**Background**

Small fabrication shops buy welding cells from dealers, who fit the welding equipment and service it on site. They need a floor-mounted six-axis robot arm for MIG/MAG welding that carries its own wire, feeder and torch. We build machines, about 400 of this one a year. Hard moulds and dies are out, and our shop cannot cut precision gearing.

**Goals**

- Reach 1465 mm from the base axis to the wrist centre.
- Payload 8 kg, its centre of mass up to 80 mm ahead of the tool face and 50 mm off the tool axis.
- At least 140°/s on the three main axes and 240°/s on the three wrist axes.
- Swing at least 150° each way about the base. An overrun must end before cables tear or castings break.
- Turn the torch at least 300° each way without winding up its cable.
- Return the wire tip to within ±0.1 mm.
- No free loop of torch cable beside the wrist, where it would catch on fixtures.
- A knock on the torch stops the robot.
- Dealers change any motor with the base still bolted down, and the torch cable with the feeder in place. They also fit feeders of other makes.

**Constraints**

- Stands on existing floor plates with four M16 anchors on a 310 mm square.
- Carries a 15 kg wire spool, 300 mm across, a four-roll feeder and a 350 A gas-cooled torch. The torch cable comes made up, 20 mm thick with a 26 mm rear end.
- The existing cabinet stands apart, with six 230 V servo channels and 5 kW for the motors together.
- Whole robot with wire at most 250 kg.
- Spatter, grinding dust and water spray: IP65 for motors, gearing and closed compartments.

# The design

**What the brief loads**

1. **Load cases.** With estimated link masses, the feeder and 8 kg at full stretch, the shoulder (J2) holds about 610 N·m and the elbow (J3) about 205. The payload's centre lies 201 mm from the wrist centre, so J5 holds 8 × 9.81 × 0.201 = 16 N·m, about 18 with the wrist's own weight. J6 holds 8 × 9.81 × 0.05 = 4 N·m. Swinging at full stretch, the arm has roughly 100 kg·m² about J1.

**Getting 1465 mm and keeping the middle free**

2. **Link lengths.** J2 stands 160 mm ahead of J1, the lower arm is 620, and the forearm's axis runs 190 above J3 for 658. Reach is 160 + 620 + √(190² + 658²) = 1465 mm. The 190 lifts the forearm's axis over the J3 drive, so wire and torch cable run straight in from behind.

3. **Torch cable through J4 and the wrist.** A solid wrist is slimmer, but it leaves the cable looping beside it. The 26 mm cable end sets the bores: 32 mm in the J6 flange and in a tube through J4. The torch has a rotary coupling, and a fork on the wrist holds its standing half, so J6 never twists the cable. J4 does.

4. **Spool on the turret, feeder behind the elbow.** The loaded spool unit weighs 18 kg. At the elbow it would add 18 × 9.81 × 0.62 = 110 N·m and bring J2 to 720 of its 755. The feeder stays at the elbow to keep the push to the torch short.

5. **J3 motor at the elbow.** A rod drive from the shoulder would take the 7 kg of motor and reducer off the elbow. That saves only 7 × 9.81 × 0.62 = 43 N·m and adds a linkage.

**Six bought drives**

6. **J1 to J3: cycloidal reducers with their own main bearings.** Each rating is at or under motor torque × ratio × 0.82 efficiency:

| Axis | Motor × ratio | Rated, N·m | Holds, N·m | Speed, °/s |
|---|---|---|---|---|
| J1 | 4.9 × 153 | 590 | no weight | 199.5 |
| J2 | 7.16 × 129 | 755 | 610 | 159 |
| J3 | 2.39 × 126 | 245 | 205 | 199.5 |

The J1 motor on J2 would give only 4.9 × 129 × 0.82 = 518 N·m. J1's peak of 1500 N·m gives 15 rad/s², so full speed takes about 0.23 s at best. Its motor has a slim 100 mm frame, which lifts out upward past the lower arm's hub.

7. **J4: hollow strain wave reducer, chosen by its bore.** The 34 mm tube, 8 mm of room for the wrist leads and a 53 mm sleeve need the 55 mm bore. The motor sits beside the axis on a 28:48 belt. Rated torque is 70 N·m against about 18 from wrist and payload.

8. **J5 and J6: motors across the forearm, a belt down each side.** Motors behind the elbow would need shafts through the bore that the cable uses. Flat reducers sit in the two cheeks, rated 28 N·m for J5 and 17 for J6. The J6 drive pushes back on J5, which adds up to 4 N·m to its 18. Mitre gears, module 2 with 34 teeth, turn the hollow flange. J6 therefore moves with J5, and the controller corrects it.

**Castings and joints that carry it**

9. **Iron below, aluminium above.** Mass in the base loads no motor, and in the turret it hardly loads J1, so these are cast iron and ductile iron with 10 mm walls. Lower arm, elbow, forearm and wrist body are A356, heat treated for their threads and screw seats. The lower arm's slimmest part is about a 76 × 111 mm box with 12 mm walls. J2's peak of 1500 N·m bends it to some 15 MPa, so stiffness and casting set the wall.

10. **One-sided lower arm.** A fork would need a second bearing at each end, and the reducers' bearings already take the tilting load. At J2 six M12 screws clamp with 45 kN each. At a friction of 0.15 they hold 45 × 0.15 × (4 × 49.4 + 2 × 42) = 1900 N·m, above the peak. Sealant in the joint may lower that, so two 8 mm diamond pins share the torque. Hardened washers spread the screw load on the aluminium.

11. **A swing stop that gives way.** The stop's S235 post is 32 × 13 mm. Peak torque puts 1500 / 0.177 = 8.5 kN on it, 23 mm above its root fillet: 8500 × 23 / 901 = 217 MPa, only 4 % under the 225 at which S235 over 16 mm thick yields, so the new stop must leave more. In a full-speed crash it should fold before the base cracks, and then it is renewed. A thicker post would pass the blow to the casting. At full stretch and speed the arm brings ½ × 100 × 3.48² = 606 J, but the turret's lug rides over the post once that has folded by about 66°, or 1.15 rad, which at yield takes only 225 MPa × 1.352 cm³ × 1.15 = 350 J. The stop needs a longer crushing path that the lug can't ride over, worked out for a drive that still pushes with 1500 N·m, and against the base loops' slack; it may cost some swing above 150°.

**Lines that move with the arm**

12. **Rolling loops in the base.** Power harness, signal harness, welding lead and gas hose lie side by side round the pedestal and rise through separate grips. Three clamps lead the lines on up the arm. The wrist leads coil 2¼ turns round the J4 tube, so J4 opens and closes the coil. At the end of J4's travel it closes to 23 mm radius, only 3.5 times the 6.5 mm power leads. A wider coil, or leads made for that bend, must be worked out and its life tested. The torch's collision switch is wired back to the cabinet's stop circuit.

13. **Insulated feeder.** It stands on a phenolic shelf, because it carries welding voltage. Threads every 20 mm in the shelf's edges and spare holes suit other feeders.

**Making 400 a year**

- Links: sand cast, with mostly 1 to 3° of draft and 3 mm of stock on machined faces. Milling them from block would waste most of the metal, and welded boxes would need many more set-ups.
- Bearing, seal and gear seats on the flange and pinion hub: turned in one chucking per piece, the opposite end in a second.
- Clamps, torch holder and wrist ear: milled from aluminium block.
- Flat metal plates, feeder tray, and the shelf and spool brackets: laser cut, bent where needed. The J4 motor bracket is milled from steel angle. Gaskets are cut from NBR sheet.
- Bought: motors with brakes, reducers, belts, mitre gears, bearings, seals, connectors, feeder, spool case and torch. Only the J4 pulley's 48 belt teeth would be cut here; a trial must show that our shop can, or a pulley maker cuts them.

**Putting it together**

1. Bolt the J1 reducer into the turret. With the turret in a turning fixture, bolt on the base through its pedestal.
2. Fit the J2 drive and the lower arm, then lower the J1 motor in from above.
3. Build the elbow on a bench with its J3 and J4 drives, and hoist it on.
4. Bolt on the forearm. Thread the wrist leads through the empty sleeve with their plugs on, then push in the cable tube. Pull the arm's harness up into the elbow and close its cover.
5. Fit the wrist and shim the mitre gears. Tension the wrist belts by sliding the motor plates, and close the forearm.
6. Clamp the lines along the arm, fit the connector plate, grease the drives and set the zero marks.
7. Mount feeder and spool. Push the torch cable in from the front, pin first, and clamp it with the feeder's knob.

In service every motor comes out from above or from the side, with the arm supported.

**Check against the brief**

| Target | Verdict |
|---|---|
| Reach 1465 mm | Met |
| 8 kg at the stated offsets | Met on rated torque: J2 at 81 %, J3 at 84 % |
| 140 and 240°/s | Met: slowest are J2 at 159 and J5 at 272 |
| Swing 150° | Met as drawn, 170° each way; to be checked again with the longer stop |
| Overrun ends safely | Missed at full speed, 606 J against 350; to be tested, as the post's folding is an estimate |
| Torch 300° | Met: 360° each way |
| ±0.1 mm | To be tested; gear backlash of 0.03 mm is 0.03 × 78 / 34 = 0.07 at the contact tip |
| No cable loop beside the wrist | Missed as drawn, and to be tested: the cable runs through the wrist, but its slack bows out below the forearm and shifts as J5 moves |
| Knock stops the robot | To be tested |
| Motor change, base bolted down | Met by layout: J1's 100 mm frame needs 50 mm beside the lower arm's hub and has 160 − 108 = 52, and it can shift back in its well |
| Torch cable change, feeder in place | Met: 26 mm end through 32 mm bores |
| Other feeders | To be tested with each make |
| Floor plate | Met: 18 mm holes on 310 |
| Spool, feeder and 350 A torch | Carried; heating of the welding lead to be tested |
| Motor power 5 kW | Met on rated power, 4.55 kW; short peaks to be tested with the cabinet |
| 250 kg | To be weighed: 220 kg as drawn, with an estimate for the welding equipment, and some 13 kg of iron for 2 × (108 − 55) = 106 mm more drum |
| IP65 | To be tested |

Trade-offs, and what they still need:

- Only J1 has a hard stop; controller limits and brakes hold the other axes. A fault there could drive the arm into someone, so J2 and J3 need hard stops too. Their places and the blow they must take at full speed have to be worked out, and they may cost some travel.
- With the feeder on, J3 stops at 85° up, because the shelf would meet the lower arm at 90°.
- J5 and J6 at full speed in the adding sense would ask (520 + 272) / 6 × 50 = 6600 rpm of a 6000 rpm motor, so the controller holds their sum to 6000 × 6 / 50 = 720°/s. With J5 at its full 272, J6 still turns at 448.
- The base loops bend at 55 mm radius, only three times the power harness's diameter. Their life needs testing. A broken earth or worn insulation could shock someone, so a taller drum must open the bend to 6 × 18 = 108 mm, for lines whose makers allow six times their diameter in constant flexing; round the pedestal they lie hardly wider.
- The torch cable's slack bows below the open forearm, and the wire liner makes a free loop behind the arm. Both can be caught. The forearm needs a guard round the cable's bow, sized over J5's whole range; it may cost some downward bend. The liner needs a guide that keeps its loop close to the arm, worked out over the travel of J2 and J3.
- The tool flange has its own hole pattern, so tools made for standard flanges need an adapter.

The model that follows has none of these changes yet. The stops, the base lines and the wrist leads' coil hold up its release; the cable guard and the liner's guide must be on before the first robot is sold.

design.py (build123d, millimetres) builds the pieces and their assembly, and ends with product, the parts list, where each made piece names the folder of its shop programs. Its other words: bodies: what moves as one, the first standing still; joins: how the copies of a body hold; joints: a tree, each at 0 in the pose drawn; couples: gears, screws, belts and cables; cables: drawn only; order: each copy with the way it comes from, and how far; show: about six seconds of the product at work; stands: false if it is held, hung or bolted down; mounted: what a wall, door or bench holds; yearly: how many are made in a year; spec: the ratings, loads, sizes and flows of such a product; drives: what moves each axis; tools: tool points with their payload; unit: two parts of one bought reducer or screw. Part 1 of 5:

FILE: design.py
"""Six-axis arc welding robot with a hollow wrist: 1465 reach, 8 kg payload, with feeder, spool and torch."""
import math
from bisect import bisect
from collections import Counter, namedtuple
from functools import cache
from itertools import accumulate

from build123d import *


# ---------------------------------------------------------------- axes
J2_X, J2_Z = 160, 475  # shoulder axis, from the J1 axis and the floor
ARM_L = 620  # J2 to J3
J4_Z = 190  # J3 to the forearm's axis
J5_X = 658  # along the forearm, J3 to the wrist centre
LEAN, PITCH, BEND = 35, 17, 63  # lower arm back from upright, forearm up from level, wrist down from the forearm

# ---------------------------------------------------------------- shop sizes
STOCK = 3  # machining stock on castings
DRAFT = 1.5
LEAD_IN = 0.6  # chamfer at the mouth of a seat
GASKET_SHEET, GASKET = 1, 0.8  # as cut, and as squeezed
PLAY = 0.05  # of a pilot in its seat, off the pilot
SLIP = 0.02  # of a dowel in the part that comes off it
MARK_D, MARK_L = 3, 2  # zero marks: a pair of holes that line up
Metric = namedtuple("Metric", "pitch clear head head_h key cbore")
METRIC = {3: Metric(0.5, 3.4, 5.5, 3, 2.5, 6.5), 4: Metric(0.7, 4.5, 7, 4, 3, 8), 5: Metric(0.8, 5.5, 8.5, 5, 4, 10), 6: Metric(1, 6.6, 10, 6, 5, 11),
          8: Metric(1.25, 9, 13, 8, 6, 15), 10: Metric(1.5, 11, 16, 10, 8, 18), 12: Metric(1.75, 13.5, 18, 12, 10, 20)}  # ISO 4762 screws and their holes


def polar(r, angle, centre=(0, 0)):
    return centre[0] + r * math.cos(math.radians(angle)), centre[1] + r * math.sin(math.radians(angle))


def slope(u, v):
    return math.degrees(math.atan2(v, u))


def ring(d, count, start=0, centre=(0, 0)):
    """Points of a bolt circle."""
    return tuple(polar(d / 2, start + k * 360 / count, centre) for k in range(count))


def grid(us, vs):
    return tuple((u, v) for u in us for v in vs)


def moved(points, *centres):
    """A pattern, repeated at each centre."""
    return tuple((a + u, b + v) for a, b in centres for u, v in points)


Via = namedtuple("Via", "u v")  # a point on the arc between two corners of an outline

# ---------------------------------------------------------------- bought drives
# Servo motors: flange square, pilot, bolt circle and screw, flange thickness, shaft, lengths of stator, brake and encoder
Servo = namedtuple("Servo", "square pilot pilot_l pcd m flange shaft shaft_l key stator brake encoder cap")
SERVO_SLIM = Servo(100, 95, 5, 115, 6, 10, 24, 45, 8, 120, 41, 37, 76)  # J1: this frame lifts out past the lower arm's hub
SERVO_1500 = Servo(130, 110, 5, 145, 8, 15, 22, 57, 6, 120, 55, 42, 84)  # J2
SERVO_750 = Servo(80, 70, 3, 90, 6, 8, 19, 35, 6, 94, 45, 30, 74)  # J3
SERVO_400 = Servo(60, 50, 3, 70, 4, 6, 14, 30, 5, 70, 28, 22, 50)  # J4
SERVO_200 = Servo(60, 50, 3, 70, 4, 6, 11, 30, 4, 52, 28, 22, 50)  # J5 and J6
# Cycloidal reducers: the case flange seats on z = 0 with its spigot below; motor: the motor's flange, below the seat
Cycloid = namedtuple("Cycloid", "od flange pcd m spigot spigot_l carrier out rear motor out_m out_holes dowels servo")
CASE_SCREWS = 16
CYCLOID_80E = Cycloid(222, 20, 204, 8, 190, 12, 166, 60, 24, 45, 10, ring(120, 12, 15), ((40, 0),), SERVO_SLIM)  # J1
CYCLOID_80N = Cycloid(189, 20, 175, 8, 160, 12, 140, 50, 24, 45, 12, grid((-40, 40), (-29, 29)) + grid((-42, 42), (0,)), ring(112, 2, 90), SERVO_1500)  # J2
CYCLOID_25N = Cycloid(133, 16, 123, 5, 113, 12, 94, 40, 22, 41, 10, grid((-30, 30), (-20, 20)) + grid((-32, 32), (0,)), ring(72, 2, 90), SERVO_750)  # J3
HUB_DOWEL, HUB_WASHER = (8, 20), (13, 20, 2)  # on the outputs of J1 to J3; under the J2 output screws, ISO 7092
# Strain wave reducers: the flange seats on z = 0
HOLLOW_OD, HOLLOW_FLANGE, HOLLOW_PCD, HOLLOW_BODY, HOLLOW_DEPTH = 150, 11, 138, 126, 32.5  # flat big-bore unit 40, for J4
HOLLOW_OUT, HOLLOW_OUT_D, HOLLOW_OUT_PCD, HOLLOW_BORE, HOLLOW_SHAFT, HOLLOW_IN, HOLLOW_IN_D = 25, 110, 84, 55, 63, 39.5, 68
HOLLOW_OUT_HOLES, HOLLOW_IN_HOLES, HOLLOW_DOWELS, LINK_DOWEL = ring(HOLLOW_OUT_PCD, 16, 11.25), ring(62, 8), ring(HOLLOW_OUT_PCD, 2), (5, 12)
PIN_HEAD, PIN_PRESS, PIN_ROOM = {HUB_DOWEL: 10, LINK_DOWEL: 6}, 0.015, 0.3  # diamond pins: the head over each shank, the shank's interference (n6), and the room under the head in its hole
FLAT_OD, FLAT_FLANGE, FLAT_PCD, FLAT_BODY, FLAT_OUT, FLAT_OUT_D = 90, 5, 84, 77, 20, 60  # flat unit 20, for J5 and J6
FLAT_CASE_HOLES, FLAT_OUTER_HOLES, FLAT_INNER_HOLES = ring(FLAT_PCD, 12, 15), ring(48, 8, 22.5), ring(26, 6, 30)

# ---------------------------------------------------------------- base
FOOT_H, FOOT_R, FOOT_HALF = 20, 178, 185
ANCHORS, ANCHOR_D = grid((-155, 155), (-155, 155)), 18  # for M16
BASE_H, BASE_R_LOW, BASE_R, BASE_WALL = 190, 166, 159, 10
PEDESTAL_R, PEDESTAL_UNDER, DRUM_FLOOR = 88, 112, 12
# Welding lead, gas hose, power and signal harness lie side by side in the drum as rolling loops
Loop = namedtuple("Loop", "d r grip")  # cable, radius about J1, angle of its grip in the turret
LOOPS = WELD_LOOP, GAS_LOOP, POWER_LOOP, SIGNAL_LOOP = Loop(14, 142, 144), Loop(8, 130.5, 158), Loop(18, 117, 172), Loop(16, 99.5, 188)
LOOP_R, LOOP_Z, LOOP_BEND_R = 121, 26, 55
LOOP_CLAMP, LOOP_BEND, SADDLE_SCREWS = 145, 25, grid((0,), (-15, 15))  # the angles at which they are tied down and turn back
BOX_END, BOX_HALF = -262, 81  # connector housing
BOX_ROWS = [(BOX_END - STOCK, -BOX_HALF + 2, BOX_HALF - 2, -40, 130, 4, 5), (-235, -BOX_HALF + 1, BOX_HALF - 1, -40, 146, 4, 4.5),
            (-190, -BOX_HALF, BOX_HALF, -40, 166, 4, 4), (-120, -BOX_HALF - 2, BOX_HALF + 2, -40, 184, 4, 4)]
PLATE_T, PLATE_WINDOW = 3, (-55, 55, 18, 101, 6.5)
PLATE_SCREWS = grid((-64, 64), (18, 64)) + grid((-46, 0, 46), (110,))
# Sockets to VG 95234; their shells differ, so that neither takes the other's plug
Socket = namedtuple("Socket", "at d flange pitch m contacts")
POWER_SOCKET = Socket((28, 75), 45, 57, 44.5, 4, [(3.2, ((0, 0), *ring(11, 6))), (2.4, ring(22, 12) + ring(32, 16))])  # shell 32, insert 32-7
SIGNAL_SOCKET = Socket((-33, 81), 35, 44, 35, 3, [(2.4, ring(22, 14) + ring(11, 7))])  # shell 24
FEEDER_SOCKET = (-42, 47)
EARTH_STUD, BASE_EARTH, BASE_EARTH_X = (-8, 53), (-4, 92), -238  # for the protective conductor, on the plate and on a boss behind it
DRAIN, DRAIN_Z = (-41, 28), 96  # outlet of the J1 grease, and its tube's height
Port = namedtuple("Port", "at face m pitch collar")
WELD_PORT, GAS_PORT = Port((-222, 40), 77.5, 20, 1.5, 27), Port((-222, 72), 75, 12, 1, 17)  # in the left wall of the connector housing
RIM_SEAL_R, RIM_SEAL_H = 153, 5  # lip seal under the turret
BOARD_AT, BOARD_W, BOARD_H, BOARD_T, BOARD_HOLES = (10, 36), 82, 32, 1.6, grid((-37, 37), (-11, 11))  # backup board of the encoders
BOARD_SPACER, BOARD_PLUG, BOARD_CELL, CELL_PEGS = 20, (14, 9.5), (-26, -5.5), [(2.75, 6), (49.23, -6)]  # the pegs of an AA holder
DOOR_AT, DOOR, DOOR_WINDOW, DOOR_T = (11, 30.5), (84, 29), (60, 19), 2  # the cell faces a door in the connector plate
DOOR_SCREWS = grid((-34.5, 34.5), (4,))
J1_STOP_X, J1_STOP_Z, J1_STOP_TOP, J1_STOP_SCREWS = (-200, -168), 154, 203, grid((-184,), (-25, 25))
J1_STOP_FOOT, J1_STOP_FOOT_T, J1_STOP_SUNK, J1_STOP_POST, BUFFER_T = 35, 12, 8, 6.5, 5  # foot and post as half widths; the foot lies in a slot
ZERO_X, ZERO_Z, ZERO_SCREWS = 160, 181, grid((-16, 16), (181,))

# ---------------------------------------------------------------- turret
TURRET_Z, TURRET_WALL = BASE_H + 1, 10
J1_SEAT = TURRET_Z  # where the J1 reducer's case bears
ADAPTER_T, J1_GREASE, J1_GLAND = 22, (-68, 0), (99, 1.15)  # flange of the J1 motor adapter, its grease inlet, and the step for the motor's O-ring
FLOOR_TOP, WELL, WELL_FRONT = 238, 138, 70
SHOULDER_LEAN = 45
# along the lean from J2: front and back, left and right side (as -y), fullness of each, slant of each toward the back
SHOULDER_ROWS = [(-450, -70, 20, -140, 140, 4, 4, 40, 40), (-350, -92, 62, -152, 152, 5, 5, 62, 62), (-290, -95, 88, -145, 146, 5.5, 5.5, 50, 50), (-160, -105, 120, -116, 104, 4.2, 5.5, 20, 14),
                 (-60, -123, 129, -103, 77, 3.8, 5.5, 0, 0), (0, -135, 130, -98, 61, 3.6, 5, 0, 0), (50, -131, 122, -92, 49, 3.5, 5, 0, 0), (90, -108, 99, -84, 39, 3.3, 4.5, 0, 0),
                 (116, -77, 68, -70, 31, 3, 4, 0, 0), (133, -38, 31, -44, 20, 2.5, 3, 0, 0), (138, -10, 5, -11, 6, 2.2, 2.2, 0, 0)]
SKIRT = [(BASE_R + 0.5, 200, 20), (151, 216, 60), (139, 242, 60), (122, 268, 40), (116, 300)]
J2_SEAT, J2_OUTLET = -5, polar(73, -45, (J2_X, J2_Z))  # the reducer's seat and its grease outlet
SHOULDER_RECESS = 222
TABS, TAB_R, TAB_HOLE_Z, TAB_HOLE_D, TAB_HOLE_L = (60, 120, 240, 300), 163, 212, 4, 8  # bosses round the rim, with holes for the setting gauge
TIE_Z, TIE_SCREWS = 593, grid((J2_X + 8,), (-30, -15))  # the bracket on the shoulder
J2_ZERO, J2_ZERO_Y = (J2_X + 19, 352), -84
TURRET_CLAMP = (-49, -142, 264)  # x, y of its foot, z
SPOOL_PAD_Y, SPOOL_PAD_SCREWS = 150, grid((-60, 8), (243, 283))
HARNESS_R, HARNESS_HOLE_D, HARNESS_WALL, HARNESS_D = 131, 25, 12, 18  # where the loops enter the turret; the harness of the upper arm
HARNESS_HOLES = {loop: polar(HARNESS_R, loop.grip) for loop in LOOPS}
GUTTER_Z, WEEP_ANGLE, WEEP_D, WEEP_L = 203, TABS[1], 6, 24  # floor of the gutter in which the grips sit, and the weep hole that drains it through the rear left boss
WEEP_Z = GUTTER_Z + WEEP_D / 2 - 1
TURRET_EARTH = polar(80, 200, (J2_X, J2_Z))
LEAD_CLAMP_SPOTS = {"J1": (SERVO_SLIM, (14, -140)), "J2": (SERVO_1500, (0, -68))}  # on the side of each motor, from its flange

# ---------------------------------------------------------------- lower arm: z from J2 to J3
# along it: inner and outer face (as -y), rear and front, fullness
ARM_ROWS = [(-102, 94, 103, -6, 6, 2.5, 2.5), (-97, 82, 110, -32, 32, 4, 4), (-79, 72, 120, -65, 67, 6, 6), (-45, 70, 139, -92, 94, 7, 7), (0, 78, 162, -104, 103, 7, 7),
            (45, 96, 182, -102, 94, 6.5, 7), (95, 106, 192, -96, 78, 6, 7), (160, 106, 186, -88, 63, 5.5, 6.5), (280, 92, 168, -79, 41, 5, 6), (390, 76, 152, -75, 36, 5, 6),
            (490, 62, 139, -75, 47, 5, 6), (555, 52, 129, -79, 65, 6, 6.5), (620, 40, 104, -81, 79, 7, 7), (660, 42, 88, -70, 69, 6, 6), (688, 48, 77, -43, 43, 5, 5),
            (698, 56, 71, -20, 20, 3, 3), (701, 61, 67, -4, 4, 2.5, 2.5)]
ARM_WALL = 12
LOW_DISH, LOW_FLOOR, LOW_HUB, LOW_HUB_BACK = 91, -83, 108, -20
BLEND_R, BLEND_Z, BLEND_Y, BLEND_FILLET = 70, 35, -105, 12  # the top of the lower hub runs on into the beam's inner face, with a fillet
TOP_DISH, TOP_FLOOR, TOP_HUB, TOP_HUB_BACK = 69, -64, 85, -25
LOW_GREASE, TOP_GREASE = (0, -36), (0, ARM_L + 18)
ARM_CLAMPS = [(-32, -190, 167), (-27, -143, 522)]  # x, y of its foot, z
ARM_BOSSES = [(18, -198, 160), (22, -152, 513)]
CORE_HOLES = [(-12, -103, 190), (-14, -69, 440)]
PLUG_SEAT, PLUG_BOSS_R, PLUG_BOSS_L = 11, 25, 18  # depth of a core plug's seat, and the boss inside the wall that carries its shoulder
ARM_RIB, ARM_RIB_H = [(-23, 515), (-23, 135, 100), (-38, 70), (26, 70), (-13, 135, 100), (-13, 515)], 1.2  # along the outer face, spreading into the lower dish
J3_ZERO = (102, 28)  # on the elbow

# ---------------------------------------------------------------- elbow: origin on J3, x along the forearm
# along J4: bottom and top, right and left side, fullness, slant of the right underside
ELBOW_ROWS = [(26, -48, 58, -54, 54, 2, 2, 0), (31, -69, 84, -76, 76, 2.4, 2.1, 4), (42, -82, 99, -96, 89, 3.6, 2.1, 18), (54, -88, 105, -116, 94, 6.5, 2.1, 34),
              (68, -91, 108, -127, 95, 9, 2.1, 41), (145, -95, 110, -129, 96, 10, 2.1, 45), (222, -96, 110, -128, 97, 9, 2.1, 43), (237, -96, 107, -120, 97, 6.5, 2.1, 35),
              (249, -96, 100, -102, 97, 3, 2.05, 11), (259, -95, 95, -95, 95, 2, 2, 0), (267, -85.5, 85.5, -85.5, 85.5, 2, 2, 0), (282, -83.5, 83.5, -83.5, 83.5, 2, 2, 0),
              (319, -83.5, 83.5, -83.5, 83.5, 2, 2, 0)]  # the last runs out past the rim, so that the collar ends straight
ELBOW_WALL, ELBOW_SEAM, ELBOW_FRONT = 7, -104, 279
J3_SEAT, J4_SEAT = -2, 258
J3_SEAT_DEPTH, J3_CARRIER_ROOM = 21, 81  # the seat's floor is a ledge round the reducer's carrier, and holds the motor's screws
NECK_NEAR, NECK_FAR, ELBOW_HUB = -24, 48, 86
HUB_LAND = NECK_NEAR + 2  # the neck is faced under the lower arm's hub, which runs 3 clear
ELBOW_COVER_SCREWS = [(x, J4_Z + z) for x, z in ((69, 90), (146, 97), (224, 95), (234, 21), (227, -40), (147, -45), (71, -37), (59, 30))]
ELBOW_COVER_GRIP = 5  # under the heads of its screws
HATCH_SCREWS = [(203, 74), (156, 76), (116, 58), (130, -9), (173, 30)]
STUB, STUB_END = (121, J4_Z - 83), -118
SHELF_LUG_Y, SHELF_LUG_SCREWS = 12, [(-104, -4), (-104, 46), (-126, 14), (-126, 46)]
J4_BELT, J4_TEETH, J4_MOTOR_X = 360, (28, 48), 190  # HTD 5M
J4_MOTOR = (-71.5, 43)
J4_BRACKET_SCREWS = grid((214,), (9, 78))
J3_GLAND, J3_OUTLET, ELBOW_EARTH = (150, 40), (0, -48), (212, J4_Z - 15)
GLAND_LEAD, GLAND_HOLES = 7, ring(10.5, 3, 90)
ELBOW_BOSSES, ELBOW_BOSS_Z = grid((100, 200), (0,)), J4_Z + 119  # for the user's fittings
REAR_HOLE, REAR_WALL = 48, (26, 35)  # where the torch cable's guide enters
WRIST_PLUG_AT = (0, -32)  # under the J4 motor, from its flange: the wrist harness unplugs here

# ---------------------------------------------------------------- forearm: origin on J4 over J3
ROOT_X, ROOT_R, BOWL_X = 280, 83, 308
FORE_HALF, CHEEK_IN, CHEEK_R, COVER_Y = 79, 64, 54, 96
ROOF_Z, ROOF_END = 30, 556
RAMP_X, RAMP_TOP, RAMP_HALF = 495, 76, 20  # the roof rises here, so that the torch cable sweeps over the bent wrist
CHANNEL_ROWS = [(BOWL_X, 57, -58, 2), (312, 66, -68, 2), (323, 73, -75, 2), (348, 74, -78, 2), (400, 69, -85, 3), (460, 62.5, -95, 6), (580, 62, -100, 8)]  # half width, bottom, fullness
FLAT_SEAT = 70  # where the wrist reducers' flanges bear
COVER_SCREWS = [(295, 93), (421, 102), (541, 87), *(polar(48.5, a, (J5_X, 0)) for a in (85, -15, 232)), (522, -3), (419, 17), (311, 28)]
WRIST_BELTS, WRIST_TEETH, MOTOR_Z = (669, 537), 30, 66  # HTD 3M, for J5 and J6
WRIST_MOTORS = [J5_X - math.sqrt(((belt - 3 * WRIST_TEETH) / 2) ** 2 - MOTOR_Z ** 2) for belt in WRIST_BELTS]
BAY_X, BAY_HALF, BAY_HIGH, MOTOR_PLATE_Y = sum(WRIST_MOTORS) / 2, 70, 31, 60
MOTOR_PLATE_SCREWS = grid((-78, 78), (-15, 15))
FOREARM_SCREWS = [(y, z) for y, z in HOLLOW_OUT_HOLES if z < ROOF_Z]  # all but the four behind the roof, where the wrist leads pass
SLEEVE_D, SLEEVE_BORE, SLEEVE_X = HOLLOW_BORE - 2, 50, (196, BOWL_X + 6)
SLEEVE_SEAT, SLEEVE_FLANGE, SLEEVE_FLANGE_T, SLEEVE_SCREWS = 54, 73, 4, ring(63.5, 3, -90)  # it seats in the forearm beside the reducer's output
FOREARM_EARTH = (308, 64)
TUBE_D, TUBE_WALL, TUBE_X = 34, 1, (40, BOWL_X + 3)  # the torch cable's own tube through J4, 32 clear; the wrist leads lie in the 8 between it and the sleeve
LEAD_WAY_HALF, LEAD_WAY_END, LEAD_WAY_Z = 16, BOWL_X - 5, (35.5, 52)  # their way up to the wrist motors, which passes their plugs
POWER_LEAD, ENCODER_LEAD, EARTH_LEAD = 6.5, 5.5, 2.4  # of the wrist motors: 4 x 0.5 + 2 x 0.25 mm2, and three pairs, both screened
COIL_TIE = 186  # where they are tied to the tube

# ---------------------------------------------------------------- wrist: origin at its centre, x along J6
# along J6: right and left side, bottom and top, fullness
WRIST_ROWS = [(-52, -48, -32, -5, 5, 2.5, 2.5), (-48, -59, -20, -21, 21, 4, 4), (-36, -61, 0, -38, 38, 6, 6), (-18, -61.5, 30, -49, 49, 6, 6), (0, -61.5, 50, -52.5, 52.5, 5, 5),
              (22, -61.5, 59, -54, 54, 3.6, 3.6), (46, -61.5, 61, -57, 57, 2.5, 2.5), (68, -62, 62, -62, 62, 2, 2), (100, -62.5, 62.5, -62.5, 62.5, 2, 2)]
NOSE_X, WRIST_BACK, EAR_IN = 97, 18, -18
EAR_R, EAR_FACE, EAR_FOOT = 50, 42, 16  # left ear
EAR_SCREWS, EAR_DOWELS = grid((32,), (-38, 38)), grid((21.5,), (-38, 38))
WRIST_GREASE, WRIST_GREASE_Y = grid((49,), (33, -33)), 50  # inlet and outlet of the gear room
J6_BEARING_X, RETAINER_X, RETAINER_PCD = 68, 87, 104
RETAINER_SCREWS, RETAINER_NIP = ring(RETAINER_PCD, 8, 22.5), 0.2  # the gap under its flange: the screws press the bearing's outer ring
LOCK_NUT, LOCK_NUT_PITCH = (60, 80, 14), 2  # on the inner ring
LOCK_SCREW, LOCK_SCREW_Z, LOCK_SCREW_ANGLES = (6, 10), 8, (0, 90)  # its locking screws
FLANGE_X, FLANGE_D, FLANGE_BORE = 115, 75, 32
FLANGE_SCREWS, FLANGE_DOWEL = ring(60, 6), polar(30, 90)
BEVEL_MODULE, BEVEL_TEETH, BEVEL_FACE, BEVEL_BORE, BEVEL_BACKLASH = 2, 34, 10, 42, 0.03  # mitre gears of J6
BEVEL_BACK, BEVEL_SHIM, BEVEL_SHOULDER = 38, 0.5, 54  # from the cones' apex to each shaft's shoulder; the shim on it; its diameter
GEAR_DOWEL, GEAR_DOWELS = (3, 8), ring(48, 3, 90)  # they drive each gear from its back
PINION_BEARING, J6_BEARING = (55, 72, 9), (60, 90, 13)  # bore, outside, width
J6_SEAL, REAR_SEAL, PINION_SEAL = (75, 85, 7), (40, 47, 4), (75, 85, 5)  # a shaft seal at each of the gear room's three openings
GEAR_ROOM_X, PINION_BEARING_END = 24, -BEVEL_BACK - PINION_BEARING[2]  # gear and bearing go in through the pinion's seal, which runs on the wider rim of their hub
SWIVEL_D, SWIVEL_FLATS, SWIVEL_X = 28, 24, 10  # shank of the torch's rotary coupling
FORK_T, FORK_SCREWS = 3, grid((0, 10), (44,))  # the fork that keeps it from turning with J6

# ---------------------------------------------------------------- conduit clamps
CLAMP_BORE, CLAMP_T, CLAMP_HALF, CLAMP_AXIS = 54, 34, 46, 36
CLAMP_FOOT_SCREWS, CLAMP_CAP_SCREWS = grid((-10, 10), (0,)), grid((-37, 37), (0,))
BUSH_HOLES = {"harness": (HARNESS_D, (-9, 0)), "weld": (WELD_LOOP.d, (10, -5)), "gas": (GAS_LOOP.d, (6, 9))}  # in their inserts
HOLDER_Y, HOLDER_EYES = STUB_END - 22, {"weld": (WELD_LOOP.d, (-34, 5)), "gas": (GAS_LOOP.d, (-30, -9))}  # the holder on the elbow's conduit fitting

# ---------------------------------------------------------------- torch, in the wrist's frame
COLLAR_END, HOLDER_FLAT, TORCH_D = 148, -32, 44
HOLDER_SCREWS = grid((139,), (-6.5, 6.5))
GRIP_X, GRIP_D, GRIP_HALF, GRIP_SCREWS = (208, 260), 40, 29, grid((222, 246), (-24.5, 24.5))
TORCH_PIN, TORCH_PIN_Z = (234, 0), 0.2 - GRIP_D / 2  # clocks the swan neck
NECK_D, NECK_CORNER, NECK_BEND, NECK_R, NOZZLE_AT, NOZZLE_END = 17, 409, 32.5, 110, 90, 141

# ---------------------------------------------------------------- wire feeder, in the forearm's frame
SHELF_X, SHELF_Y, SHELF_Z, SHELF_T = (-366, -72), (-134, 5), -112, 12
SHELF_EDGE_HOLES = [-341 + 20 * k for k in range(13)]
TRAY_X, TRAY_TOP, TRAY_T, TRAY_HOLES = (-289, -81), -91, 2, SHELF_EDGE_HOLES[4:]
TRAY_SCREWS = TRAY_HOLES[::2]
BRACKET_T, BRACKET_R, BRACKET_SCREWS = 6, 9, grid((-235, -180, -125), (-32,))
FEEDER_X, FEEDER_Y, FEEDER_Z, FEEDER_FEET = (-295, -100), (-137, 30), (-72, 104), grid((-268, -116), (-112, -14))

# ---------------------------------------------------------------- spool, on the turret's left
SPOOL_AT, SPOOL_CASE_R, SPOOL_CASE_W, SPOOL_BRACKET_T = (-234, 383), 159, 130, 8
SPOOL_SCREWS, SPOOL_SPACER = ring(102, 3, 218), 60  # the spacers hold the case outside the sweep of the J3 motor
SPOOL_SEAT, SPOOL_W = 16, 100  # from the back of the case

# ================================================================ outlines and bodies
# An outline across X is drawn in (y, z), across Y in (x, z), across Z in (x, y).
VIEW = {"X": Plane.YZ, "Y": Plane.XZ, "Z": Plane.XY}
UNIT = {"X": Vector(1, 0, 0), "Y": Vector(0, 1, 0), "Z": Vector(0, 0, 1)}


def across(axis, level):
    return Plane(UNIT[axis] * level, x_dir=VIEW[axis].x_dir, z_dir=VIEW[axis].z_dir)


def outward(side):
    """The way that a side such as "-Y" faces."""
    return UNIT[side[1]] * (1 if side[0] == "+" else -1)


def on(side, level, point=(0, 0), turn=0):
    """The place of a part that sits on that side at that level, its z axis pointing out."""
    plane = across(side[1], level)
    return Plane(plane.from_local_coords(point), x_dir=plane.x_dir, z_dir=outward(side)).location * Rot(0, 0, turn)


def outline(*corners):
    """A face through corners (u, v) or (u, v, radius); a Via between two corners bends that side into an arc."""
    edges, stops = [], [k for k, c in enumerate(corners) if not isinstance(c, Via)]
    for k, following in zip(stops, stops[1:] + stops[:1]):
        a, middle, b = corners[k][:2], corners[(k + 1) % len(corners)], corners[following][:2]
        edges.append(Edge.make_three_point_arc(a, tuple(middle), b) if isinstance(middle, Via) else Edge.make_line(a, b))
    face = Face(Wire(edges))
    for u, v, radius in (c for c in corners if len(c) == 3):
        face = face.fillet_2d(radius, [face.vertices().sort_by_distance((u, v, 0))[0]])
    return face if face.normal_at().Z > 0 else -face


def oblong(u0, u1, v0, v1, radius=0):
    return outline(*[(u, v, radius) if radius else (u, v) for u, v in ((u0, v0), (u1, v0), (u1, v1), (u0, v1))])


def disc(d, centre=(0, 0)):
    return Face(Wire.make_circle(d / 2, Plane((*centre, 0))))


def drop(a, ra, b, rb):
    """Two circles and the tangents between them."""
    way = math.degrees(math.atan2(b[1] - a[1], b[0] - a[0]))
    spread = math.degrees(math.acos((ra - rb) / math.dist(a, b)))
    return outline(polar(ra, way + spread, a), Via(*polar(ra, way + 180, a)), polar(ra, way - spread, a),
                   polar(rb, way - spread, b), Via(*polar(rb, way, b)), polar(rb, way + spread, b))


def touching(start, r, angle, centre):
    """The Via of an arc that runs from start smoothly into a circle, at that angle."""
    a, b, n = Vector(start), Vector(polar(r, angle, centre)), Vector(polar(1, angle))
    radius = (a - b).dot(a - b) / (2 * (a - b).dot(n))
    middle = b + n * radius
    via = middle + ((a + b) / 2 - middle).normalized() * abs(radius)
    return Via(via.X, via.Y)


def grown(face, by):
    return Face(face.outer_wire().offset_2d(by, Kind.INTERSECTION))


def slab(face, axis, a, b):
    """An outline extruded from level a to level b."""
    return Solid.extrude(across(axis, a) * face, UNIT[axis] * (b - a))


def drafted(face, axis, a, b, draft=DRAFT):
    """The same, narrowing toward b."""
    top = grown(face, -abs(b - a) * math.tan(math.radians(draft)))
    return Solid.make_loft([(across(axis, a) * face).outer_wire(), (across(axis, b) * top).outer_wire()], ruled=True)


def turned(profile, axis="Z", centre=(0, 0)):
    """Corners (radius, level) or (radius, level, fillet), revolved."""
    return on("+" + axis, 0, centre) * Solid.revolve(Plane.XZ * outline(*profile), 360, Axis.Z)


def rod(d, axis, a, b, centre=(0, 0)):
    return slab(disc(d, centre), axis, a, b)


def section(x, u0, u1, low, high, n_low, n_high, slant_low=0, slant_high=0):
    """The outline across X of a cast body: u0 to u1 wide at the parting, from low to high. n: 2 is round, 6 nearly square; a slant draws that half's u1 side in."""
    edges = []
    for height, n, extra in ((high, n_high, slant_high), (low, n_low, slant_low)):
        lean = min(abs(height) * math.tan(math.radians(DRAFT)), (u1 - u0) / 4)
        fine = []
        for k in range(401):
            t = k * math.pi / 400
            rise, side = math.sin(t) ** (2 / n) if 0 < k < 400 else 0, math.copysign(abs(math.cos(t)) ** (2 / n), math.cos(t))
            left, right = u0 + lean * rise, u1 - (lean + extra) * rise
            fine.append(Vector(x, (left + right) / 2 + (right - left) / 2 * side, height * rise))
        run = [0, *accumulate((b - a).length for a, b in zip(fine, fine[1:]))]
        spots = [(bisect(run, s := run[-1] * k / 16) - 1, s) for k in range(1, 16)]
        points = [fine[0], *(fine[i] + (fine[i + 1] - fine[i]) * ((s - run[i]) / (run[i + 1] - run[i])) for i, s in spots), fine[-1]]
        ways = [Vector(0, -step, way * height).normalized() * (run[-1] / 16) for way, step in ((1, lean + extra), (-1, lean))]
        edges.append(Edge.make_spline(points, ways, parameters=list(range(17)), scale=False))
    return Wire(edges)


def even(rows, count):
    """Rows at even steps, on curves that pass through the given ones and never overshoot them."""
    steps = [math.hypot(b[0] - a[0], max(abs(v - u) for u, v in zip(a[1:5], b[1:5]))) for a, b in zip(rows, rows[1:])]
    rates = [[(v - u) / h for u, v in zip(a, b)] for a, b, h in zip(rows, rows[1:], steps)]
    slopes = [rates[0], *([2 * p * q / (p + q) if p * q > 0 else 0 for p, q in zip(a, b)] for a, b in zip(rates, rates[1:])), rates[-1]]
    out = []
    for i in range(count):
        s, k = i * sum(steps) / (count - 1), 0
        while k < len(steps) - 1 and s > steps[k]:
            s, k = s - steps[k], k + 1
        t, h = s / steps[k], steps[k]
        out.append([(1 + 2 * t) * (1 - t) ** 2 * a + t * (1 - t) ** 2 * h * p + t * t * (3 - 2 * t) * b + t * t * (t - 1) * h * q
                    for a, b, p, q in zip(rows[k], rows[k + 1], slopes[k], slopes[k + 1])])
    return out


def flow(rows, at=Plane.XY, count=26):
    """A smooth solid through sections; its parting is the plane at."""
    return Solid.make_loft([at * section(*row) for row in even(rows, count)])


def inside(rows, wall):
    """The rows of the room behind a wall."""
    return [(r[0], r[1] + wall, r[2] - wall, r[3] + wall, r[4] - wall, *r[5:]) for r in rows]


# ================================================================ machined features
# Each one cuts the part that is being built, from a side such as "+Y", and notes itself in CUTS for the machining programs.
Cut = namedtuple("Cut", "kind name side level depth above shape points size")
CUTS = []


def pocket(name, side, level, shape, depth=0, above=STOCK + 1, kind="pocket"):
    """Mills the outline down to depth under the level, from as high as above."""
    sign = outward(side).dot(UNIT[side[1]])
    add(slab(shape, side[1], level + sign * above, level - sign * depth), mode=Mode.SUBTRACT)
    CUTS.append(Cut(kind, name, side, level, depth, above, shape, None, None))


def face_off(name, side, level, shape, above=STOCK + 1):
    """Faces what stands above the level; the cutter runs out over the outline."""
    pocket(name, side, level, shape, 0, above, "face")


def bores(kind, name, side, level, points, profile, depth, above, size):
    tool = turned([(0, above), *profile])
    add([on(side, level, p) * tool for p in points], mode=Mode.SUBTRACT)
    CUTS.append(Cut(kind, name, side, level, depth, above, None, points, size))


def seat(name, side, level, d, depth, centre=(0, 0), above=0.1):
    """A finished bore with a lead-in."""
    r = d / 2
    bores("seat", name, side, level, [centre], [(r + LEAD_IN, above), (r + LEAD_IN, 0), (r, -LEAD_IN), (r, -depth), (0, -depth)], depth, above, d)


def point_of(d):
    return d / 2 / math.tan(math.radians(70))


def drilled(name, side, level, points, d, depth, above=0.1, kind="drill"):
    bores(kind, name, side, level, points, [(d / 2, above), (d / 2, -depth), (0, -depth - point_of(d))], depth, above, d)


def reamed(name, side, level, points, d, depth):
    bores("ream", name, side, level, points, [(d / 2, 0.1), (d / 2, -depth), ((d - 0.2) / 2, -depth), ((d - 0.2) / 2, -depth - 1.5), (0, -depth - 1.5 - point_of(d - 0.2))], depth, 0.1, d)


def tapped(name, side, level, points, m, depth, pitch=None, above=0.1):
    pitch = pitch or METRIC[m].pitch
    core, deep = (m - pitch) / 2, depth + 2.5 * pitch
    bores("tap", name, side, level, points, [(m / 2, above), (m / 2, -depth), (core, -depth), (core, -deep), (0, -deep - point_of(2 * core))], depth, above, (m, pitch))


def dowelled(name, side, level, points, dowel, slip=0):
    """For a dowel (diameter, length) that stands half in this piece: pressed in, unless it has slip."""
    reamed(name, side, level, points, dowel[0] + slip, dowel[1] / 2 + 1)


def counterbored(name, side, level, points, m, depth, above, washer=0):
    """A clearance hole from the level on which the screw's head bears, or a washer of that diameter."""
    size = METRIC[m]._replace(cbore=max(METRIC[m].cbore, washer + 1))
    clear, cbore = size.clear / 2, size.cbore / 2
    bores("cbore", name, side, level, points, [(cbore, above), (cbore, 0), (clear, 0), (clear, -depth), (0, -depth - point_of(2 * clear))], depth, above, size)


def countersunk(name, side, level, points, m, depth):
    """For ISO 10642 heads."""
    clear, top = METRIC[m].clear / 2, 1.12 * m + 0.1
    bores("csink", name, side, level, points, [(top, 0.1), (top, 0), (clear, clear - top), (clear, -depth), (0, -depth - point_of(2 * clear))], depth, 0.1, m)


def profile(side, shape, a, b):
    """The first feature of a piece that is milled from a block: its outline, from level a to level b."""
    add(slab(shape, side[1], a, b))
    CUTS.append(Cut("profile", "outline", side, b, abs(b - a), 0, shape, None, None))


def plate(shape, thickness, holes=(), at=Plane.XY):
    """A flat piece; holes: (diameter, points)."""
    with BuildPart() as flat:
        with BuildSketch(at) as sketch:
            add(shape)
            for d, points in holes:
                with Locations(*points):
                    Circle(d / 2, mode=Mode.SUBTRACT)
        extrude(sketch.sketch, amount=thickness)
    CUTS.append(Cut("blank", "blank", at, 0, thickness, 0, sketch.sketch_local, None, None))
    return flat.part


def slot(a, b, width):
    return drop(a, width / 2, b, width / 2)


# ================================================================ castings
# Each has an outer body with its stock, the rooms that its cores leave (running out into their prints), and the machined piece.
# Lower arm, elbow housing, forearm and wrist body are solution treated, quenched and aged to T6 before they are machined.
@cache
def base_body():
    corners = []
    for a in range(0, 360, 90):
        turn = lambda x, y: polar(math.hypot(x, y), a + math.degrees(math.atan2(y, x)))
        corners += [Via(*polar(FOOT_R, a)), (*polar(FOOT_R, a + 26), 40), (*turn(FOOT_HALF, 160), 8), (*turn(160, FOOT_HALF), 8), (*polar(FOOT_R, a + 64), 40)]
    with BuildPart() as body:
        add(drafted(outline(*corners[1:], corners[0]), "Z", -STOCK, FOOT_H))
        fillet(body.faces().sort_by(Axis.Z)[-1].edges(), 3)
        add(turned([(0, 10), (BASE_R_LOW + 6, 10), (BASE_R_LOW + 6, FOOT_H - 1), (BASE_R_LOW, FOOT_H + 0.5, 5), (BASE_R, BASE_H + STOCK), (0, BASE_H + STOCK)]))
        add(flow(BOX_ROWS, Plane.XY.offset(-STOCK - 1), 8).split(Plane.XY.offset(-STOCK)))
        add(drafted(oblong(J1_STOP_X[0] - 3, -150, -J1_STOP_FOOT - 11, J1_STOP_FOOT + 11, 6), "Z", 145, J1_STOP_Z + J1_STOP_SUNK, 3))  # pad of the J1 stop
    return body.part


@cache
def base_rooms():
    top = J1_SEAT - CYCLOID_80E.out + 4 + STOCK
    with BuildPart() as drum:  # the harness lies in a loop round the pedestal
        add(turned([(0, top), (PEDESTAL_R - 1, top), (PEDESTAL_R + 2, DRUM_FLOOR, 8), (BASE_R_LOW - BASE_WALL, DRUM_FLOOR, 8), (BASE_R - BASE_WALL, BASE_H), (BASE_R - BASE_WALL - 2, BASE_H + 40), (0, BASE_H + 40)]))
        add(flow(inside([(BOX_END + 12, *BOX_ROWS[0][1:]), *BOX_ROWS[1:]], BASE_WALL), Plane.XY.offset(-STOCK - 1), 8).split(Plane.XY.offset(14)))
        add(slab(grown(oblong(*PLATE_WINDOW), -STOCK), "X", BOX_END + 20, BOX_END - 40))
        add(slab(oblong(-212, -153, -J1_STOP_FOOT - 8, J1_STOP_FOOT + 8, 6), "Z", J1_STOP_Z - 11, 185), mode=Mode.SUBTRACT)  # under the J1 stop
        add([turned([(0, 124), (11, 124, 4), (13, J1_STOP_Z), (0, J1_STOP_Z)], "Z", p) for p in J1_STOP_SCREWS], mode=Mode.SUBTRACT)
        add(slab(slot(BASE_EARTH, (BASE_EARTH[0], 150), 18), "X", BASE_EARTH_X - STOCK, BASE_EARTH_X + 15), mode=Mode.SUBTRACT)  # earth boss
    under = PEDESTAL_R - 13
    return [drum.part, turned([(0, PEDESTAL_UNDER - 2), (under - 3, PEDESTAL_UNDER - 2, 4), (under, -STOCK), (under - 2, -35), (0, -35)])]


def make_base():
    out = J1_SEAT - CYCLOID_80E.out
    with BuildPart() as base:
        add(base_body())
        add(base_rooms(), mode=Mode.SUBTRACT)
        face_off("floor face", "-Z", 0, oblong(-280, 200, -200, 200))
        counterbored("reducer screws", "-Z", PEDESTAL_UNDER, CYCLOID_80E.out_holes, 10, 28, 4)
        tapped("grease outlet", "-Z", PEDESTAL_UNDER - 2, [(0, 0)], 10, 31, 1)
        reamed("floor dowels", "-Z", 0, grid((0,), (-166, 166)), 10, 10)
        tapped("saddle screws", "-Z", 0, [polar(math.hypot(LOOP_R, v), LOOP_CLAMP + slope(LOOP_R, v)) for _, v in SADDLE_SCREWS], 5, DRUM_FLOOR + 2)
        face_off("rim", "+Z", BASE_H, disc(2 * BASE_R + 6))
        pocket("recess of the rim seal", "+Z", BASE_H, disc(2 * RIM_SEAL_R), RIM_SEAL_H, 0.1)
        face_off("pedestal", "+Z", out + 4, disc(2 * PEDESTAL_R + 4))
        seat("reducer seat", "+Z", out + 4, CYCLOID_80E.carrier, 4)
        dowelled("reducer dowel", "+Z", out, CYCLOID_80E.dowels, HUB_DOWEL)
        drilled("anchor holes", "+Z", FOOT_H, ANCHORS, ANCHOR_D, FOOT_H + 1)
        pocket("slot of the stop", "+Z", J1_STOP_Z, oblong(J1_STOP_X[0] - 22, J1_STOP_X[1] + 6.5, -J1_STOP_FOOT - PLAY, J1_STOP_FOOT + PLAY, 6.5), above=20)
        tapped("stop screws", "+Z", J1_STOP_Z, J1_STOP_SCREWS, 10, 21)
        face_off("plate face", "-X", BOX_END, oblong(-90, 90, -5, 140))
        tapped("plate screws", "-X", BOX_END, PLATE_SCREWS, 5, 7.5)
        pocket("window", "-X", BOX_END, oblong(*PLATE_WINDOW), 13, 0.1)
        pocket("bare land of the earth lug", "-X", BASE_EARTH_X, slot(BASE_EARTH, (BASE_EARTH[0], BASE_EARTH[1] - 12), 13))
        tapped("earth screw", "-X", BASE_EARTH_X, [BASE_EARTH], 4, 9)
        drilled("way of the drain tube", "-X", -PEDESTAL_R - 2, [(0, DRAIN_Z)], 8, 22)
        for name, port in (("welding port", WELD_PORT), ("gas port", GAS_PORT)):
            pocket(f"{name}, spot face", "+Y", port.face, disc(port.collar + 3, port.at), above=6)
            tapped(name, "+Y", port.face, [port.at], port.m, BASE_WALL + 3, port.pitch)
        face_off("zero flat", "+X", ZERO_X - 3, oblong(-40, 40, ZERO_Z - 7, BASE_H + 12))
        tapped("zero plate screws", "+X", ZERO_X - 3, ZERO_SCREWS, 3, 5)
    return base.part


SHOULDER = Plane((J2_X, 0, J2_Z), x_dir=Vector(1, 0, 0).rotate(Axis.Y, -SHOULDER_LEAN), z_dir=(0, -1, 0))
LEDGE = [(-183, 209, 5), (-80, 209), (-80, 352), (-183, 264, 8)]  # behind the turret, where the harness comes out


def within_rim(body, r, z):
    """What lies above z and, behind J1, within that radius."""
    return body & slab(outline((0, -r), (400, -r), (400, r), (0, r), Via(-r, 0)), "Z", z, 700)


@cache
def turret_body():
    low = TURRET_Z - STOCK
    with BuildPart() as body:
        add(within_rim(flow(SHOULDER_ROWS, SHOULDER), BASE_R - 2.5, low + 1))
        add(turned([(0, low), (BASE_R + 0.5, low), *SKIRT, (0, SKIRT[-1][1])]))
        for side in (-1, 1):
            add(drafted(outline(*LEDGE), "Y", 0, side * 60))
        for a in TABS:
            add(slab(outline((-11, low), (11, low), (11, 220, 5), (-11, 220, 5)), "X", 140, TAB_R).rotate(Axis.Z, a))
        for side in (-1, 1):  # lug that meets the J1 stop
            add(drafted(outline((140, 192), (186, 192, 3), (186, 203, 3), (162, 210, 6), (140, 236)), "Y", 0, side * 13, 3))
        add(drafted(oblong(J2_X + 4, J2_X + 30, 340, 364, 4), "Y", -30, J2_ZERO_Y, 2))  # J2 zero boss
        x, y, z = TURRET_CLAMP
        add(drafted(oblong(x - 21, x + 21, z - 31, z + 31, 5), "Y", -110, y - STOCK, 3))
        add(drafted(oblong(-74, 22, 229, 297, 10), "Y", 85, SPOOL_PAD_Y + STOCK, 3))
    return body.part

@cache
def turret_rooms():
    motor = J2_SEAT + CYCLOID_80N.motor + STOCK
    with BuildPart() as room:
        add(within_rim(flow(inside(SHOULDER_ROWS[:8], TURRET_WALL) + [(112, -66, 58, -58, 22, 3, 4, 0, 0)], SHOULDER, 20), BASE_R - 13, FLOOR_TOP + 1))
        add(turned([(0, -120), (140, -120), (140, 8), (101, 8, 6), (99, motor, 3), (0, motor)], "Y", (J2_X, J2_Z)), mode=Mode.SUBTRACT)  # bulkhead of J2
        x, y, z = TURRET_CLAMP
        add(slab(slot((x, z - 10), (x, z + 10), 18), "Y", y - 10, y + 16), mode=Mode.SUBTRACT)  # boss behind the clamp's pad
        add(turned([(0, 150), (107, 150), (107, J1_SEAT + ADAPTER_T - STOCK, 3), (89, J1_SEAT + ADAPTER_T - STOCK), (90, FLOOR_TOP, 3), (116, FLOOR_TOP, 4), (121, GUTTER_Z, 4), (147, GUTTER_Z, 3), (130, 241, 40), (113, 264), (100, 290), (0, 290)]))
        add(slab(oblong(-WELL / 2, WELL / 2 - 3, -WELL / 2, WELL / 2, 14), "Z", 260, 640))  # well of the J1 motor, open at the back
        add(slab(oblong(0, WELL_FRONT, -WELL / 2, WELL / 2, 14), "Z", 260, 415))  # roomier beside its stator and brake
        add(slab(oblong(-94, -60, -4, 32, 10), "Z", 260, 640))  # way of its leads
        add(slab(drop((J2_X, J2_Z), 97, (45, 368), 34), "Y", motor + 0.5, 170))  # pocket of the J2 motor
        add(slab(outline((-174, 219, 6), (-124, 219), (-124, 250), (-60, 250), (-60, 352), (-174, 258, 8)), "Y", -51, 51))
        add(slab(outline((-67, 356), (-117, 406), (-117, 450), (-50, 450), (-50, 356)), "Y", -60, 60))  # blunts the well's rear edge
        add(slab(outline((0, 496), (52, 496, 8), (61, 522), (0, 522)), "Y", -60, -90))  # and its right one
        add(slab(oblong(-171, -139, 221, 257, 12), "Y", -40, -95).cut(rod(2 * BASE_R + 1, "Z", 200, 270).split(Plane.XZ.offset(61))))  # harness outlet
    gear = CYCLOID_80N.spigot / 2 - STOCK
    shoulder = turned([(0, -130), (SHOULDER_RECESS / 2 - STOCK + 2, -130), (SHOULDER_RECESS / 2 - STOCK, J2_SEAT - STOCK, 3), (gear, J2_SEAT - STOCK), (gear - 1, J2_SEAT + 25, 3), (0, J2_SEAT + 25)], "Y", (J2_X, J2_Z))
    return [room.part, shoulder]


def make_turret():
    j2, unit = (J2_X, J2_Z), CYCLOID_80N
    with BuildPart() as turret:
        add(turret_body())
        add(turret_rooms(), mode=Mode.SUBTRACT)
        face_off("underside", "-Z", TURRET_Z, disc(2 * TAB_R + 10))
        seat("adapter seat", "-Z", TURRET_Z, CYCLOID_80E.od, ADAPTER_T)
        tapped("J1 case screws", "-Z", TURRET_Z + ADAPTER_T, ring(CYCLOID_80E.pcd, CASE_SCREWS, 11.25), 8, 17)
        drilled("harness holes", "-Z", TURRET_Z, list(HARNESS_HOLES.values()), HARNESS_HOLE_D, 30)
        pocket("hub recess", "-Y", J2_SEAT, disc(SHOULDER_RECESS, j2), above=95)
        seat("J2 reducer seat", "-Y", J2_SEAT, unit.spigot, unit.rear + 4, j2)
        tapped("J2 case screws", "-Y", J2_SEAT, ring(unit.pcd, CASE_SCREWS, 11.25, j2), 8, 17)
        x, y, z = TURRET_CLAMP
        pocket("clamp pad", "-Y", y, oblong(x - 26, x + 26, z - 34, z + 36, 7), above=11)
        tapped("clamp screws", "-Y", y, grid((x,), (z - 10, z + 10)), 6, 14)
        pocket("seat of the zero gauge", "-Y", J2_ZERO_Y, slot(*moved(grid((0,), (-12, 12)), J2_ZERO), 13), 2, 0.5)
        tapped("zero hole", "-Y", J2_ZERO_Y + 2, [J2_ZERO], 6, 10)
        pocket("J2 motor face", "+Y", J2_SEAT + unit.motor, disc(180, j2), above=STOCK + 1)
        seat("J2 motor seat", "+Y", J2_SEAT + unit.motor, unit.servo.pilot, 20, j2)
        tapped("J2 motor screws", "+Y", J2_SEAT + unit.motor, ring(unit.servo.pcd, 4, 0, j2), 8, 11.5)
        tapped("J2 grease outlet", "+Y", J2_SEAT + unit.motor, [J2_OUTLET], 8, 19, 1)
        tapped("earth screw", "+Y", J2_SEAT + unit.motor, [TURRET_EARTH], 4, 8)
        face_off("spool pad", "+Y", SPOOL_PAD_Y, oblong(-80, 28, 223, 303))
        tapped("spool bracket screws", "+Y", SPOOL_PAD_Y, SPOOL_PAD_SCREWS, 8, 14)
        pocket("bracket flat", "+Z", TIE_Z, oblong(J2_X - 38, J2_X + 26, -70, -6, 5), above=18)
        tapped("bracket screws", "+Z", TIE_Z, TIE_SCREWS, 5, 9)
        add([rod(TAB_HOLE_D, "X", TAB_R - TAB_HOLE_L, TAB_R + 1, (0, TAB_HOLE_Z)).rotate(Axis.Z, a) for a in TABS], mode=Mode.SUBTRACT)
        weep = turned([(0, 1), (WEEP_D / 2, 1), (WEEP_D / 2, -WEEP_L), (0, -WEEP_L - point_of(WEEP_D))])
        add(Rot(0, 0, WEEP_ANGLE) * on("+X", TAB_R, (0, WEEP_Z)) * weep, mode=Mode.SUBTRACT)
    return turret.part


ALONG_ARM = Plane((0, 0, 0), x_dir=(0, 0, 1), z_dir=(1, 0, 0))


def arm_skin(under, over):
    """A layer on the arm's outer face, as an outline across X."""
    face = [(-outer, z) for z, _, outer, *_ in even(ARM_ROWS, 40) if 50 < z < 550]
    low, high = ([Vector(y - by, z) for y, z in face] for by in (-under, over))
    return Face(Wire([Edge.make_spline(low), Edge.make_line(low[-1], high[-1]), Edge.make_spline(high), Edge.make_line(high[0], low[0])]))


@cache
def arm_body():
    with BuildPart() as body:
        add(flow(ARM_ROWS, ALONG_ARM, 40))
        add(slab(outline(*ARM_RIB), "Y", -100, -210) & slab(arm_skin(6, ARM_RIB_H), "X", -50, 50))
        add(turned([(0, LOW_HUB_BACK + STOCK), (LOW_HUB + 0.5, LOW_HUB_BACK + STOCK), (LOW_HUB - 2, -88, 30), (LOW_HUB - 15, -108), (0, -108)], "Y"))
        add(turned([(0, LOW_FLOOR), (BLEND_R, LOW_FLOOR), (BLEND_R, BLEND_Y, BLEND_FILLET), (BLEND_R + BLEND_FILLET, BLEND_Y - 4), (0, BLEND_Y - 4)], "Y", (0, BLEND_Z)))
        add(turned([(0, TOP_HUB_BACK + STOCK), (TOP_HUB, TOP_HUB_BACK + STOCK), (TOP_HUB - 1, -56, 20), (TOP_HUB - 13, -72), (0, -72)], "Y", (0, ARM_L)))
        for x, y, z in ARM_CLAMPS:
            add(slab(oblong(x - 22, x + 22, z - 17, z + 17, 5), "Y", y + 22, y - STOCK))
        for x, y, z in ARM_BOSSES:
            add(turned([(0, y + 40), (12, y + 40), (10, y, 3), (0, y)], "Y", (x, z)))
    return body.part


@cache
def arm_rooms():
    with BuildPart() as beam:
        add(flow(inside([(108, 107, 191, -93, 73, 5, 5), *ARM_ROWS[7:11], (537, 56, 133, -77, 58, 5, 5)], ARM_WALL), ALONG_ARM, 14))
        for x, y, z in CORE_HOLES:
            add(turned([(0, y), (PLUG_BOSS_R + 2, y), (PLUG_BOSS_R, y - PLUG_BOSS_L, 2), (0, y - PLUG_BOSS_L)], "Y", (x, z)), mode=Mode.SUBTRACT)
            add(rod(34, "Y", y - 25, y + 40, (x, z)))
    dishes = [turned([(0, floor), (r - 4, floor, blend), (r + 2, mouth), (0, mouth)], "Y", (0, z)) for r, blend, floor, mouth, z in ((LOW_DISH, 26, LOW_FLOOR, -230, 0), (TOP_DISH, 18, TOP_FLOOR, -165, ARM_L))]
    recess = turned([(0, 15), (96, 15), (95, -37, 3), (79, -37), (78, -48, 3), (0, -48)], "Y")
    return [beam.part, *dishes, recess]


def make_lower_arm():
    low_out, top_out = J2_SEAT - CYCLOID_80N.out, J3_SEAT - CYCLOID_25N.out
    with BuildPart() as arm:
        add(arm_body())
        add(arm_rooms(), mode=Mode.SUBTRACT)
        face_off("lower hub", "+Y", LOW_HUB_BACK, disc(2 * LOW_HUB + 6))
        pocket("room for the case screws", "+Y", LOW_HUB_BACK, disc(197), 20, 0.1)
        pocket("room for the case", "+Y", LOW_HUB_BACK - 20, disc(164), 11, 0.1)
        seat("J2 output seat", "+Y", low_out + 4, CYCLOID_80N.carrier, 4)
        face_off("upper hub", "+Y", TOP_HUB_BACK, disc(2 * TOP_HUB + 6, (0, ARM_L)))
        pocket("room for the upper case screws", "+Y", TOP_HUB_BACK, disc(150, (0, ARM_L)), 3, 0.1)
        pocket("room for the upper case", "+Y", TOP_HUB_BACK - 3, disc(128, (0, ARM_L)), 10, 0.1)
        seat("J3 output seat", "+Y", top_out + 4, CYCLOID_25N.carrier, 4, (0, ARM_L))
        for out, points in ((low_out, CYCLOID_80N.dowels), (top_out, moved(CYCLOID_25N.dowels, (0, ARM_L)))):
            drilled("dowels", "+Y", out, points, HUB_DOWEL[0], HUB_DOWEL[1] / 2 + 2, kind="jig ream")
        for out, middle, inlet in ((low_out, (0, 0), LOW_GREASE), (top_out, (0, ARM_L), TOP_GREASE)):  # into the reducer's centre
            pocket("grease way", "+Y", out, slot(middle, inlet, 11), 3, 0.1)
        for x, y, z in CORE_HOLES:
            pocket("core plug seat", "+Y", y - PLUG_SEAT, disc(40.2, (x, z)), above=22, kind="fit")
        counterbored("J2 output screws", "-Y", LOW_FLOOR + 14, CYCLOID_80N.out_holes, 12, 16, 18, HUB_WASHER[1])
        counterbored("J3 output screws", "-Y", TOP_FLOOR + 11, moved(CYCLOID_25N.out_holes, (0, ARM_L)), 10, 13, 14)
        drilled("J2 zero mark", "-Y", -110, [polar(LOW_DISH + 5, slope(J2_ZERO[0] - J2_X, J2_ZERO[1] - J2_Z))], MARK_D, MARK_L, 3)
        drilled("J3 zero mark", "-Y", -91, [polar(TOP_DISH + 4, slope(*J3_ZERO), (0, ARM_L))], MARK_D, MARK_L, 3)
        for point, floor, through in ((LOW_GREASE, LOW_FLOOR, 26), (TOP_GREASE, TOP_FLOOR, 20)):
            pocket("grease inlet spot face", "-Y", floor + 4, disc(14, point), above=6)
            tapped("grease inlet", "-Y", floor + 4, [point], 8, through, 1)
        for x, y, z in ARM_CLAMPS:
            face_off("clamp pad", "-Y", y, oblong(x - 25, x + 25, z - 20, z + 20))
            tapped("clamp screws", "-Y", y, grid((x - 10, x + 10), (z,)), 6, 14)
        for x, y, z in ARM_BOSSES:
            tapped("accessory boss", "-Y", y, [(x, z)], 6, 10)
    return arm.part


ALONG_J4 = Plane((0, 0, J4_Z), x_dir=(1, 0, 0), z_dir=(0, 1, 0))
THROAT = (56, 88)
NECK = [polar(ELBOW_HUB, math.degrees(math.atan2(THROAT[1], THROAT[0]) + math.acos(ELBOW_HUB / math.hypot(*THROAT)))), Via(-ELBOW_HUB, 0), polar(ELBOW_HUB, -88), Via(152, -38), (248, 125), (80, 125), (*THROAT, 14)]
HATCH = [(221, 82, 10), (149, 86, 12), (105, 61, 10), (127, -31, 10), (181, 24, 100)]  # corners as round as the long cutter of its recess
ELBOW_WINDOW = [(x, J4_Z + z, r) for x, z, r in ((67, -33, 18), (203, -33, 10), (203, 17, 4), (223, 17, 4), (223, 70, 4), (203, 70, 4), (203, 91, 4), (67, 91, 20))]


@cache
def elbow_skin():
    return flow([(x, -top, -bottom, *rest) for x, bottom, top, *rest in ELBOW_ROWS], ALONG_J4, 40).split(Plane.YZ.offset(ELBOW_FRONT + STOCK), Keep.BOTTOM)


@cache
def elbow_body():
    with BuildPart() as neck:
        add(drafted(outline(*NECK), "Y", 0, NECK_NEAR))
        add(drafted(outline(*NECK), "Y", 0, NECK_FAR))
        fillet(neck.faces().sort_by(Axis.Y)[0].edges(), 6)
        fillet(neck.faces().sort_by(Axis.Y)[-1].edges(), 10)
    with BuildPart() as body:
        add(elbow_skin().split(Plane.XZ.offset(-ELBOW_SEAM + STOCK), Keep.BOTTOM))
        add(neck.part)
        add(turned([(0, 30), (ELBOW_HUB - 4, 30), (ELBOW_HUB - 12, 80, 6), (0, 80)], "Y"))  # collar round the J3 motor
        add(turned([(0, -5), (28, -5), (24.5, STUB_END - STOCK), (0, STUB_END - STOCK)], "Y", STUB))
        add(turned([(0, NECK_NEAR + 5), (13, NECK_NEAR + 5), (10, NECK_NEAR - 6, 2), (0, NECK_NEAR - 6)], "Y", J3_ZERO))  # J3 zero boss
        add([turned([(0, ELBOW_BOSS_Z - 14), (12, ELBOW_BOSS_Z - 14), (10, ELBOW_BOSS_Z, 2), (0, ELBOW_BOSS_Z)], "Z", p) for p in ELBOW_BOSSES])
        add(drafted(outline((-60, -28), (-112, -22, 10), (-139, 4, 10), (-139, 59, 10), (-45, 59)), "Y", 0, 32))  # lug for the feeder shelf
    return body.part


@cache
def elbow_rooms():
    rows = inside([(35, -64, 78, -72, 72, 2.4, 2.1, 4), (48, *ELBOW_ROWS[2][1:]), (60, *ELBOW_ROWS[3][1:]), *ELBOW_ROWS[4:7]], ELBOW_WALL)
    motor = J3_SEAT + CYCLOID_25N.motor + STOCK
    with BuildPart() as room:
        add(flow([(x, -top, -bottom, *rest) for x, bottom, top, *rest in rows], ALONG_J4, 14).split(Plane.XZ.offset(-ELBOW_SEAM - 12), Keep.BOTTOM))
        add(slab(outline(*ELBOW_WINDOW), "Y", -70, ELBOW_SEAM - 35))
        add(turned([(0, -15), (REAR_HOLE / 2, -15), (REAR_HOLE / 2, 50), (0, 50)], "X", (0, J4_Z)))
        add(turned([(0, 210), (HOLLOW_BODY / 2 - STOCK, 210), (HOLLOW_BODY / 2 - STOCK, J4_SEAT + STOCK), (72, J4_SEAT + STOCK), (72, 320), (0, 320)], "X", (0, J4_Z)))
        add(slab(outline((62, -66, 8), Via(150, -28), (222, 80), (222, 125), (150, 125), (150, 92, 8), (62, 82, 8), (86, 10, 60)), "Y", NECK_NEAR + 10, NECK_FAR - 8))  # cable way in the neck
        add(slab(grown(outline(*HATCH), -14), "Y", 0, NECK_NEAR - 30))
        add(slab(slot(STUB, (STUB[0], STUB[1] + 33), 28), "Y", -66, NECK_NEAR + 2))  # the harness way ends square in this, with no feather edge
    gear, hub = CYCLOID_25N.spigot / 2 - STOCK, J3_CARRIER_ROOM / 2 - STOCK
    ledge, floor = J3_SEAT + J3_SEAT_DEPTH - STOCK, J3_SEAT + CYCLOID_25N.rear
    return [room.part, turned([(0, -60), (74, -60), (73, J3_SEAT - STOCK, 2), (gear, J3_SEAT - STOCK), (gear - 1, ledge, 3), (hub, ledge), (hub - 1, floor), (0, floor)], "Y"),
            turned([(0, motor), (64, motor, 4), (66, 115), (0, 115)], "Y")]
